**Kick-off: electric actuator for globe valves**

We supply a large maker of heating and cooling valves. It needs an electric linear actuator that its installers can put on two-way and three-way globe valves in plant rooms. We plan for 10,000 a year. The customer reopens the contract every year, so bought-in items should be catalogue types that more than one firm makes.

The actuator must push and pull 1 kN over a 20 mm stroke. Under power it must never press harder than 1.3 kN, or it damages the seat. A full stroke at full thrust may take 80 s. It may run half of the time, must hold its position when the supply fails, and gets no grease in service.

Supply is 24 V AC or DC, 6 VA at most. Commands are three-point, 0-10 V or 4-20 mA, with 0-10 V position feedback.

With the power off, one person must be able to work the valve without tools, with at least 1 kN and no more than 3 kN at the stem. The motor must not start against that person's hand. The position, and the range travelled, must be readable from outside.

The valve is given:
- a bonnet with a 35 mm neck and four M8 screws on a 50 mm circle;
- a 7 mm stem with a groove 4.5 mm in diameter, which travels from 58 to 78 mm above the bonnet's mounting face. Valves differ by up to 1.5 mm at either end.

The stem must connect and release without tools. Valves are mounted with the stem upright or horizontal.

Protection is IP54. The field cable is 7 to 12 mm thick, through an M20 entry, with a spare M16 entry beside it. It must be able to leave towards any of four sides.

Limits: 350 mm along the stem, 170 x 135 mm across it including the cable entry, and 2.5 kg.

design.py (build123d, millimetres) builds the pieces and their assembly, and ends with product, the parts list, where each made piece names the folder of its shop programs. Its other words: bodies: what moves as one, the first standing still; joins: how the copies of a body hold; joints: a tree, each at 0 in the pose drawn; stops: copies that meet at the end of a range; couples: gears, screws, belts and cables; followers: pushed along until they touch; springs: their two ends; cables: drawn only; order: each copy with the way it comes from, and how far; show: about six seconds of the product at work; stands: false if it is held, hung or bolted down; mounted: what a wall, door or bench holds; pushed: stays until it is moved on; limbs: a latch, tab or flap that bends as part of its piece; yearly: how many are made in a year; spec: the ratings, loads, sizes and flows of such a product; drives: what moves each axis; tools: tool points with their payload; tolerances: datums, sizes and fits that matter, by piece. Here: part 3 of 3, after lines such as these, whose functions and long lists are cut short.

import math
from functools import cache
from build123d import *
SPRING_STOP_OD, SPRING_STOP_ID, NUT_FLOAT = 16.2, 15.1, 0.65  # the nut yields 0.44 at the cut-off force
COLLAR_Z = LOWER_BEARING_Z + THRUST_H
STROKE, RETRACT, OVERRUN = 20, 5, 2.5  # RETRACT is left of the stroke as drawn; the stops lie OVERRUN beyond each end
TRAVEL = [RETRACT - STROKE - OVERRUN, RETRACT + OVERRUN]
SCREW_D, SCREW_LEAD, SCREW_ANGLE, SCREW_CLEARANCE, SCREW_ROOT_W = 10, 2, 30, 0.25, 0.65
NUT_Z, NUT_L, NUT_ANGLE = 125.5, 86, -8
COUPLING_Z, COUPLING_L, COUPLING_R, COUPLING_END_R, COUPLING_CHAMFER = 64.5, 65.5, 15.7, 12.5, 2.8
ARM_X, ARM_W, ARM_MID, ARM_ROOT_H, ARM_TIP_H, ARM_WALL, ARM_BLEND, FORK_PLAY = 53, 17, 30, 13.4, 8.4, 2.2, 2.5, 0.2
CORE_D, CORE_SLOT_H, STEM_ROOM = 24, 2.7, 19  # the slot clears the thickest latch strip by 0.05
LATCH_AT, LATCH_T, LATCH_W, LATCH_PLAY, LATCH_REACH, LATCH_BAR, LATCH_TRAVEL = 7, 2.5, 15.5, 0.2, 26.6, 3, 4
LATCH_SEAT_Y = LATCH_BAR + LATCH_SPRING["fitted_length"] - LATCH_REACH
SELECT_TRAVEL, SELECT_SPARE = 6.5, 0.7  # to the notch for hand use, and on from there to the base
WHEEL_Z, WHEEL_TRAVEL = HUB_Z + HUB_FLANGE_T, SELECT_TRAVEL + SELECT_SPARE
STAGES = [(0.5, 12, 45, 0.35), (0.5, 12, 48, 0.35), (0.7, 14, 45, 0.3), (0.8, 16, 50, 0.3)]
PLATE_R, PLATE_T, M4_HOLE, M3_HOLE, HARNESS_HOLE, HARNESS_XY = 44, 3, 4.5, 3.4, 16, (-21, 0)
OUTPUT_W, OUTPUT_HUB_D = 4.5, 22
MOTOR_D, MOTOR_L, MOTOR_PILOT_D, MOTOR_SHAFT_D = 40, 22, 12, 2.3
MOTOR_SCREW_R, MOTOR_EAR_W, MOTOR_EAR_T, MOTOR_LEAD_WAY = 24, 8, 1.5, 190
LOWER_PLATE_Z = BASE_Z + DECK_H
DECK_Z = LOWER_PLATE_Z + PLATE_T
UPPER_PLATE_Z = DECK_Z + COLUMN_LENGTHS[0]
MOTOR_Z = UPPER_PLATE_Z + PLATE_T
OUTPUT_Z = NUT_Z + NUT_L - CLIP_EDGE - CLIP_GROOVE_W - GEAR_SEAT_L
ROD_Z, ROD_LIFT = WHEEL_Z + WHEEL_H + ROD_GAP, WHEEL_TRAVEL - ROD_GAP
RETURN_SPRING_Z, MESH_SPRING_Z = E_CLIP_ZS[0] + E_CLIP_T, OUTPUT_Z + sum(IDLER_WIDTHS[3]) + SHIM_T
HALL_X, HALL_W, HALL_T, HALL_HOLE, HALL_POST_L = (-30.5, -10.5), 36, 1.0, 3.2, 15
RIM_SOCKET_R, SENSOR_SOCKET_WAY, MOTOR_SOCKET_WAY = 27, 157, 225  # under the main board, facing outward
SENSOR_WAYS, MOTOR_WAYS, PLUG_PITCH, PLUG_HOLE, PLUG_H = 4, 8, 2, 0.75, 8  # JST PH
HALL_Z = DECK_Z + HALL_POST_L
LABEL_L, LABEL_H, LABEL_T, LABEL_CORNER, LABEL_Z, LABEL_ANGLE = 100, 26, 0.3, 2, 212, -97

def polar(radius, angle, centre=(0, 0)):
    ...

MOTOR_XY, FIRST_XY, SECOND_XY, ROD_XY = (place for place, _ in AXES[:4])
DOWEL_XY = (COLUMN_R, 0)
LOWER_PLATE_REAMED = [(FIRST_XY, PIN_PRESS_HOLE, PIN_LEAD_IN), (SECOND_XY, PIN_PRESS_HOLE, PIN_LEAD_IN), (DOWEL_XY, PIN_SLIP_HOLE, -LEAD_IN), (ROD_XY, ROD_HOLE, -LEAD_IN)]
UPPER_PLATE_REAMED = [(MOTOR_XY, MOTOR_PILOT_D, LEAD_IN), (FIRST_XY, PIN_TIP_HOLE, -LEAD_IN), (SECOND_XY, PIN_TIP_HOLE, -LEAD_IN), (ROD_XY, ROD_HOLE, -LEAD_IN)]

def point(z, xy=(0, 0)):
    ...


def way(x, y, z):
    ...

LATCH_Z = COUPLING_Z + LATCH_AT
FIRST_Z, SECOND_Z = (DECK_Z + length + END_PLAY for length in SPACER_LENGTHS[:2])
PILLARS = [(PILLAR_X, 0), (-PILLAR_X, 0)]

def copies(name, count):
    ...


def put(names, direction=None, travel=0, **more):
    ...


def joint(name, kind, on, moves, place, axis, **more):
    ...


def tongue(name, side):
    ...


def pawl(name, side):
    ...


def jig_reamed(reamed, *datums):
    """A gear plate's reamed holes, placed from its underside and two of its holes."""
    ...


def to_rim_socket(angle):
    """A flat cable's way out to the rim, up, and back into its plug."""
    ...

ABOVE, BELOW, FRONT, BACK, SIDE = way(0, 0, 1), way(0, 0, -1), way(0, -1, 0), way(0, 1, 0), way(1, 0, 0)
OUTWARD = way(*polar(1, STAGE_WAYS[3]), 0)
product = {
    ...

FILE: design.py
    "joints": [
        joint("stroke", "slide", "frame", "ram", point(COUPLING_Z), ABOVE, range=TRAVEL),
        joint("nut", "hinge", "frame", "nut", point(COLLAR_Z), ABOVE),
        # The tongues hold the handwheel's slide; it turns on its hub only when the pawls slip.
        joint("select", "turn-slide", "nut", "handwheel", point(WHEEL_Z), ABOVE, range=[0, WHEEL_TRAVEL], holds_by=["Handwheel-1", "Wheel hub-1"]),
        joint("release", "slide", "frame", "rod", point(DECK_Z, ROD_XY), ABOVE, range=[0, ROD_LIFT]),
        joint("mesh", "slide", "rod", "idler seat", point(MESH_SPRING_Z, ROD_XY), ABOVE, range=[0, OUTPUT_W + NUT_FLOAT]),  # the idler can wait on the output gear's teeth
        joint("third idler", "hinge", "idler seat", "third idler", point(OUTPUT_Z, ROD_XY), ABOVE),
        joint("second idler", "hinge", "frame", "second idler", point(SECOND_Z, SECOND_XY), ABOVE),
        joint("first idler", "hinge", "frame", "first idler", point(FIRST_Z, FIRST_XY), ABOVE),
        joint("rotor", "hinge", "frame", "rotor", point(MOTOR_Z, MOTOR_XY), ABOVE),
        joint("latch", "slide", "ram", "latch", point(LATCH_Z), BACK, range=[0, LATCH_TRAVEL]),
        joint("upper marker", "slide", "frame", "upper marker", point(COUPLING_Z + ARM_MID, PILLARS[1]), ABOVE, range=TRAVEL, holds_by=["Marker-1", "Pillar-2"]),
        joint("lower marker", "slide", "frame", "lower marker", point(COUPLING_Z + ARM_MID, PILLARS[1]), ABOVE, range=TRAVEL, holds_by=["Marker-2", "Pillar-2"]),
    ],
    "stops": [
        {"joint": "stroke", "at": TRAVEL[0], "between": ["Spindle-1", "Drive nut-1"]},
        {"joint": "stroke", "at": TRAVEL[1], "between": ["Stop washer-1", "Drive nut-1"]},
        {"joint": "select.slide", "at": 0, "between": ["Handwheel-1", "Wheel hub-1"]},
        {"joint": "select.slide", "at": WHEEL_TRAVEL, "between": ["Handwheel-1", "Base-1"]},
        {"joint": "release", "at": 0, "between": ["E-clip-1", "Base-1"]},
        {"joint": "mesh", "at": 0, "between": ["Third idler-1", "E-clip-2"]},
        {"joint": "latch", "at": 0, "between": ["Latch pin-1", "Coupling-1"]},
        {"joint": "latch", "at": LATCH_TRAVEL, "between": ["Latch-1", "Coupling-1"]},
    ],
    "couples": [
        {"follows": "nut", "drive": "stroke", "ratio": -360 / SCREW_LEAD, "between": ["Drive nut-1", "Spindle-1"]},
        {"follows": "third idler", "drive": "nut", "ratio": -STAGES[3][2] / STAGES[3][1], "between": ["Third idler-1", "Output gear-1"]},
        {"follows": "second idler", "drive": "third idler", "ratio": -STAGES[2][2] / STAGES[2][1], "between": ["Second idler-1", "Third idler-1"]},
        {"follows": "first idler", "drive": "second idler", "ratio": -STAGES[1][2] / STAGES[1][1], "between": ["First idler-1", "Second idler-1"]},
        {"follows": "rotor", "drive": "first idler", "ratio": -STAGES[0][2] / STAGES[0][1], "between": ["Motor pinion-1", "First idler-1"]},
    ],
    "limbs": [tongue("front tongue", -1), tongue("back tongue", 1), pawl("left pawl", -1), pawl("right pawl", 1)],
    "followers": [
        {"joint": "release", "between": ["Release rod-1", "Handwheel-1"], "toward": -1},
        {"joint": "mesh", "between": ["Third idler-1", "Output gear-1"], "toward": -1},
        *[{"joint": limb, "between": [limb, "Wheel hub-1"], "toward": -1} for limb in ("front tongue", "back tongue", "left pawl", "right pawl")],
        {"joint": "upper marker", "between": ["Marker-1", "Coupling-1"], "pushed": True},
        {"joint": "lower marker", "between": ["Marker-2", "Coupling-1"], "pushed": True},
    ],
    "springs": [
        {"copy": "Latch spring-1", "from": ["ram", point(LATCH_Z + LATCH_T / 2, (0, LATCH_SEAT_Y))], "to": ["latch", point(LATCH_Z + LATCH_T / 2, (0, LATCH_BAR - LATCH_REACH))]},
        {"copy": "Return spring-1", "from": ["rod", point(RETURN_SPRING_Z, ROD_XY)], "to": ["frame", point(LOWER_PLATE_Z, ROD_XY)]},
        {"copy": "Mesh spring-1", "from": ["idler seat", point(MESH_SPRING_Z, ROD_XY)], "to": ["frame", point(UPPER_PLATE_Z, ROD_XY)]},
    ],
    # The Hall board reads how far the nut yields on its disc springs, and the controller cuts off at 1,200 +/- 100 N whatever the friction.
    # Freeing a stop after the hardest run or the handwheel's slip takes 1.6 N m at most.
    # 2,400 rpm / 150.7 x 2 mm = 0.53 mm/s, or 1.9 s/mm. The screw's lead angle of 4 degrees holds the load without power.
    "drives": [{"joint": "stroke", "by": ["Motor stator-1", "Motor rotor-1"], "rated": 1000, "peak": 1300, "speed": 0.53, "brake": False}],
    "tools": [{"on": "Coupling-1", "at": point(LATCH_Z), "payload_kg": 100}],  # the load is 1 kN along the stem, not a weight
    # Supply: 24 V AC or DC +/- 10 %, by the installer's cable through the gland to terminals G and G0; resettable fuse of 0.5 A.
    # At full load it draws 0.25 A rms, 5.9 VA of the rated 6; if the motor would take more than 3 W, the controller slows it.
    # VM: full-wave and floating, 18 to 36 V, 3 W: three-phase bridge, limited to 0.37 A by its comparator -> motor cable (U, V, W) -> motor.
    # A suppressor diode across VM takes what the motor generates when the handwheel is turned without being pushed.
    # 3.3 V: linear regulator on VM, 5 mA: the bridge's side of the isolator, and the reference of the current limit.
    # VL: half-wave on G0, the signals' ground, 20 to 36 V, 0.7 W: feeds the two rails below.
    # VA: series resistor and Zener diode, 14 to 27 V, 10 mA: feedback amplifier -> terminal X (0 to 10 V, 8 mA).
    # 5 V: step-down converter, 45 mA: controller, lamp, light barrier, and the isolator to the bridge; motor cable -> three commutation
    # sensors; sensor cable -> two linear Hall sensors, for position and thrust.
    # Terminals Y, UP, DOWN and B go to the controller through dividers. The manual switch, a light barrier under the main board,
    # holds the bridge in reset. There is no brake, fan or stop button.
    "cables": [  # both are flat
        {"d": 1.3, "finish": "black plastic", "through": [["frame", point(MOTOR_Z + 4, polar(MOTOR_D / 2 + 1, MOTOR_LEAD_WAY, MOTOR_XY)), way(*polar(1, MOTOR_LEAD_WAY), 0)],
                                                          *to_rim_socket(MOTOR_SOCKET_WAY)]},
        {"d": 1.3, "finish": "grey plastic", "through": [["frame", point(HALL_Z + HALL_T + PLUG_H, HARNESS_XY), ABOVE], ["frame", point(MOTOR_Z + 1.5, HARNESS_XY), ABOVE],
                                                         *to_rim_socket(SENSOR_SOCKET_WAY)]},
    ],
    "order": [
        put("Base-1"),
        *[put(name, ABOVE, 50) for name in ("Nut seal-1", "Radial bush-1", "Plate dowel-1", "Spring seat-1", "Disc spring-1", "Disc spring-2", "Spring stop-1", "Spring seat-2")],
        {"group": "nut", "steps": [put("Drive nut-1"),
                                   put(["Thrust housing washer-1", "Thrust balls-1", "Thrust shaft washer-1"], BELOW, 55),
                                   put(["Thrust housing washer-2", "Thrust balls-2", "Thrust shaft washer-2"], ABOVE, 40)]},
        put("@nut", ABOVE, 75),
        *[put(name, ABOVE, 30) for name in ("Pack shim-1", "Spring seat-3", "Spring stop-2", "Disc spring-3", "Disc spring-4")],
        {"group": "rod", "steps": [put("Release rod-1"), put("Rod seal-1", BELOW, 25), put("E-clip-1", OUTWARD, 10)]},
        put("@rod", ABOVE, 60),
        put("Return spring-1", ABOVE, 90),
        {"group": "lower plate", "steps": [put("Lower plate-1"), put(copies("Gear pin", 2), ABOVE, 10), put(copies("Hall standoff", 2), ABOVE, 10),
                                           put(["Small screw-5", "Small screw-6"], BELOW, 10)]},
        put("@lower plate", ABOVE, 60),
        put("Retainer-1", ABOVE, 60),
        put(copies("Retainer screw", 3), ABOVE, 20),
        put("E-clip-2", OUTWARD, 25),
        put(copies("Plate standoff", 3), ABOVE, 15),
        {"group": "handwheel", "steps": [put("Wheel hub-1"), put("Handwheel-1", ABOVE, 42)]},
        put("@handwheel", BELOW, 30),
        put("Circlip-1", BELOW, 30),
        put("Spindle-1", ABOVE, 136, lead=SCREW_LEAD, at=point(NUT_Z)),
        put("Nut plug-1", ABOVE, 10),
        put(copies("Pillar", 2), BELOW, 25),
        put("Marker-1", BELOW, 120),
        *[put(name, BELOW, 40) for name in ("Stop washer-1", *copies("Buffer spring", 4)[::-1])],
        {"group": "coupling", "steps": [put("Coupling core-1"), put("Coupling-1", BELOW, 70), put("Latch-1", FRONT, 45), put("Latch pin-1", BELOW, 15), put("Latch spring-1", BELOW, 12)]},
        put("@coupling", BELOW, 120),
        put("Cross pin-1", BACK, 30),
        put("Marker-2", BELOW, 105),
        put("Flange-1", BELOW, 20),
        put(copies("Lock washer", 2), BELOW, 15),
        put(copies("Pillar nut", 2), BELOW, 15),
        {"group": "output gear", "steps": [put("Output gear-1"), put("Ring magnet-1", ABOVE, 5)]},
        put("@output gear", ABOVE, 50),
        put("Circlip-2", ABOVE, 10),
        {"group": "third idler", "steps": [put("Third idler-1"), put("Rod bush-1", BELOW, 8), put("Rod bush-2", ABOVE, 8)]},
        put("@third idler", ABOVE, 50),
        put(["Long spacer-1", "Middle spacer-1", "Rod shim-1"], ABOVE, 40),
        {"group": "second idler", "steps": [put("Second idler-1"), put("Idler bush-1", BELOW, 8), put("Idler bush-2", ABOVE, 8)]},
        put("@second idler", ABOVE, 35),
        put("First idler-1", ABOVE, 20),
        put(["Short spacer-1", "Shim-1", "Mesh spring-1"], ABOVE, 40),
        {"group": "Hall board", "steps": [put("Hall board-1"), put("Hall socket-1", ABOVE, 6)]},
        put("@Hall board", ABOVE, 30),
        put(["Small screw-3", "Small screw-4"], ABOVE, 12),
        {"group": "upper plate", "steps": [put("Upper plate-1"), put("Grommet-1", ABOVE, 10)]},
        put("@upper plate", ABOVE, 25),
        put(copies("Board standoff", 3), ABOVE, 15),
        {"group": "motor", "steps": [put(["Motor stator-1", "Motor rotor-1"]), put("Motor pinion-1", BELOW, 10)]},
        put("@motor", ABOVE, 40),
        put(["Small screw-1", "Small screw-2"], ABOVE, 30),
        put("Sensor plug-1", ABOVE, 25),
        {"group": "main board", "steps": [put("Main board-1"), put("Terminal block-1", ABOVE, 8), put(["Motor socket-1", "Sensor socket-1", "Manual switch-1"], BELOW, 8)]},
        put("@main board", ABOVE, 20),
        put(copies("Sleeve standoff", 3), ABOVE, 15),
        put("Motor plug-1", way(*polar(1, MOTOR_SOCKET_WAY), 0), 20),
        put("Sensor plug-2", way(*polar(1, SENSOR_SOCKET_WAY), 0), 20),
        put("Cover seal-1", ABOVE, 95),
        put("Sleeve-1", ABOVE, 95),
        put("Board guard-1", ABOVE, 20),
        put(copies("Sleeve screw", 3), ABOVE, 15),
        put("Cover seal-2", ABOVE, 12),
        {"group": "cap", "steps": [put("Cap-1"), put(["Gland O-ring-1", "Plug O-ring-1"], SIDE, 5), put(["Gland body-1", "Gland seal-1", "Gland nut-1", "Gland stopper-1"], SIDE, 15),
                                   put("Blanking plug-1", SIDE, 15)]},
        put("@cap", ABOVE, 20),
        put("Rating plate-1", way(*polar(1, LABEL_ANGLE), 0), 30),
    ],

    "show": [
        {"move": {"latch": LATCH_TRAVEL}, "seconds": 0.4},
        {"move": {"latch": 0}, "seconds": 0.4},
        {"move": {"stroke": RETRACT - STROKE}, "seconds": 1.8, "steady": True},
        {"move": {"stroke": RETRACT}, "seconds": 2.2, "steady": True},
        {"move": {"stroke": 0}, "seconds": 0.6, "steady": True},
        {"move": {"select.slide": SELECT_TRAVEL}, "seconds": 0.4},
        {"move": {"select.slide": 0}, "seconds": 0.4},
    ],
    "tolerances": {"Lower plate": jig_reamed(LOWER_PLATE_REAMED, (0, 0), DOWEL_XY), "Upper plate": jig_reamed(UPPER_PLATE_REAMED, FIRST_XY, ROD_XY)},
    "stands": False,
    "mounted": ["Flange-1"],
    "spec": {
        "grams": 2500, "volts": 24, "watts": 6, "ip": 54,
        "mates": [["Flange-1", "PCD 50"]],
        "work": [{"drive": "stroke", "by": "motor", "out": "stroke", "travel": STROKE, "newtons": 1000, "rated": 1300}],
        # 2,500 N is what the handwheel gives through a well-greased screw before its pawls slip.
        "loads": [{"on": "Coupling core-1", "newtons": 2500, "way": ABOVE, "at": point(LATCH_Z + CORE_SLOT_H)},
                  {"on": "Latch-1", "newtons": 2500, "way": BELOW, "at": point(LATCH_Z + LATCH_T)},
                  {"joint": "nut", "newton_metres": 5}],  # a hand's full force on the handwheel
    },
}
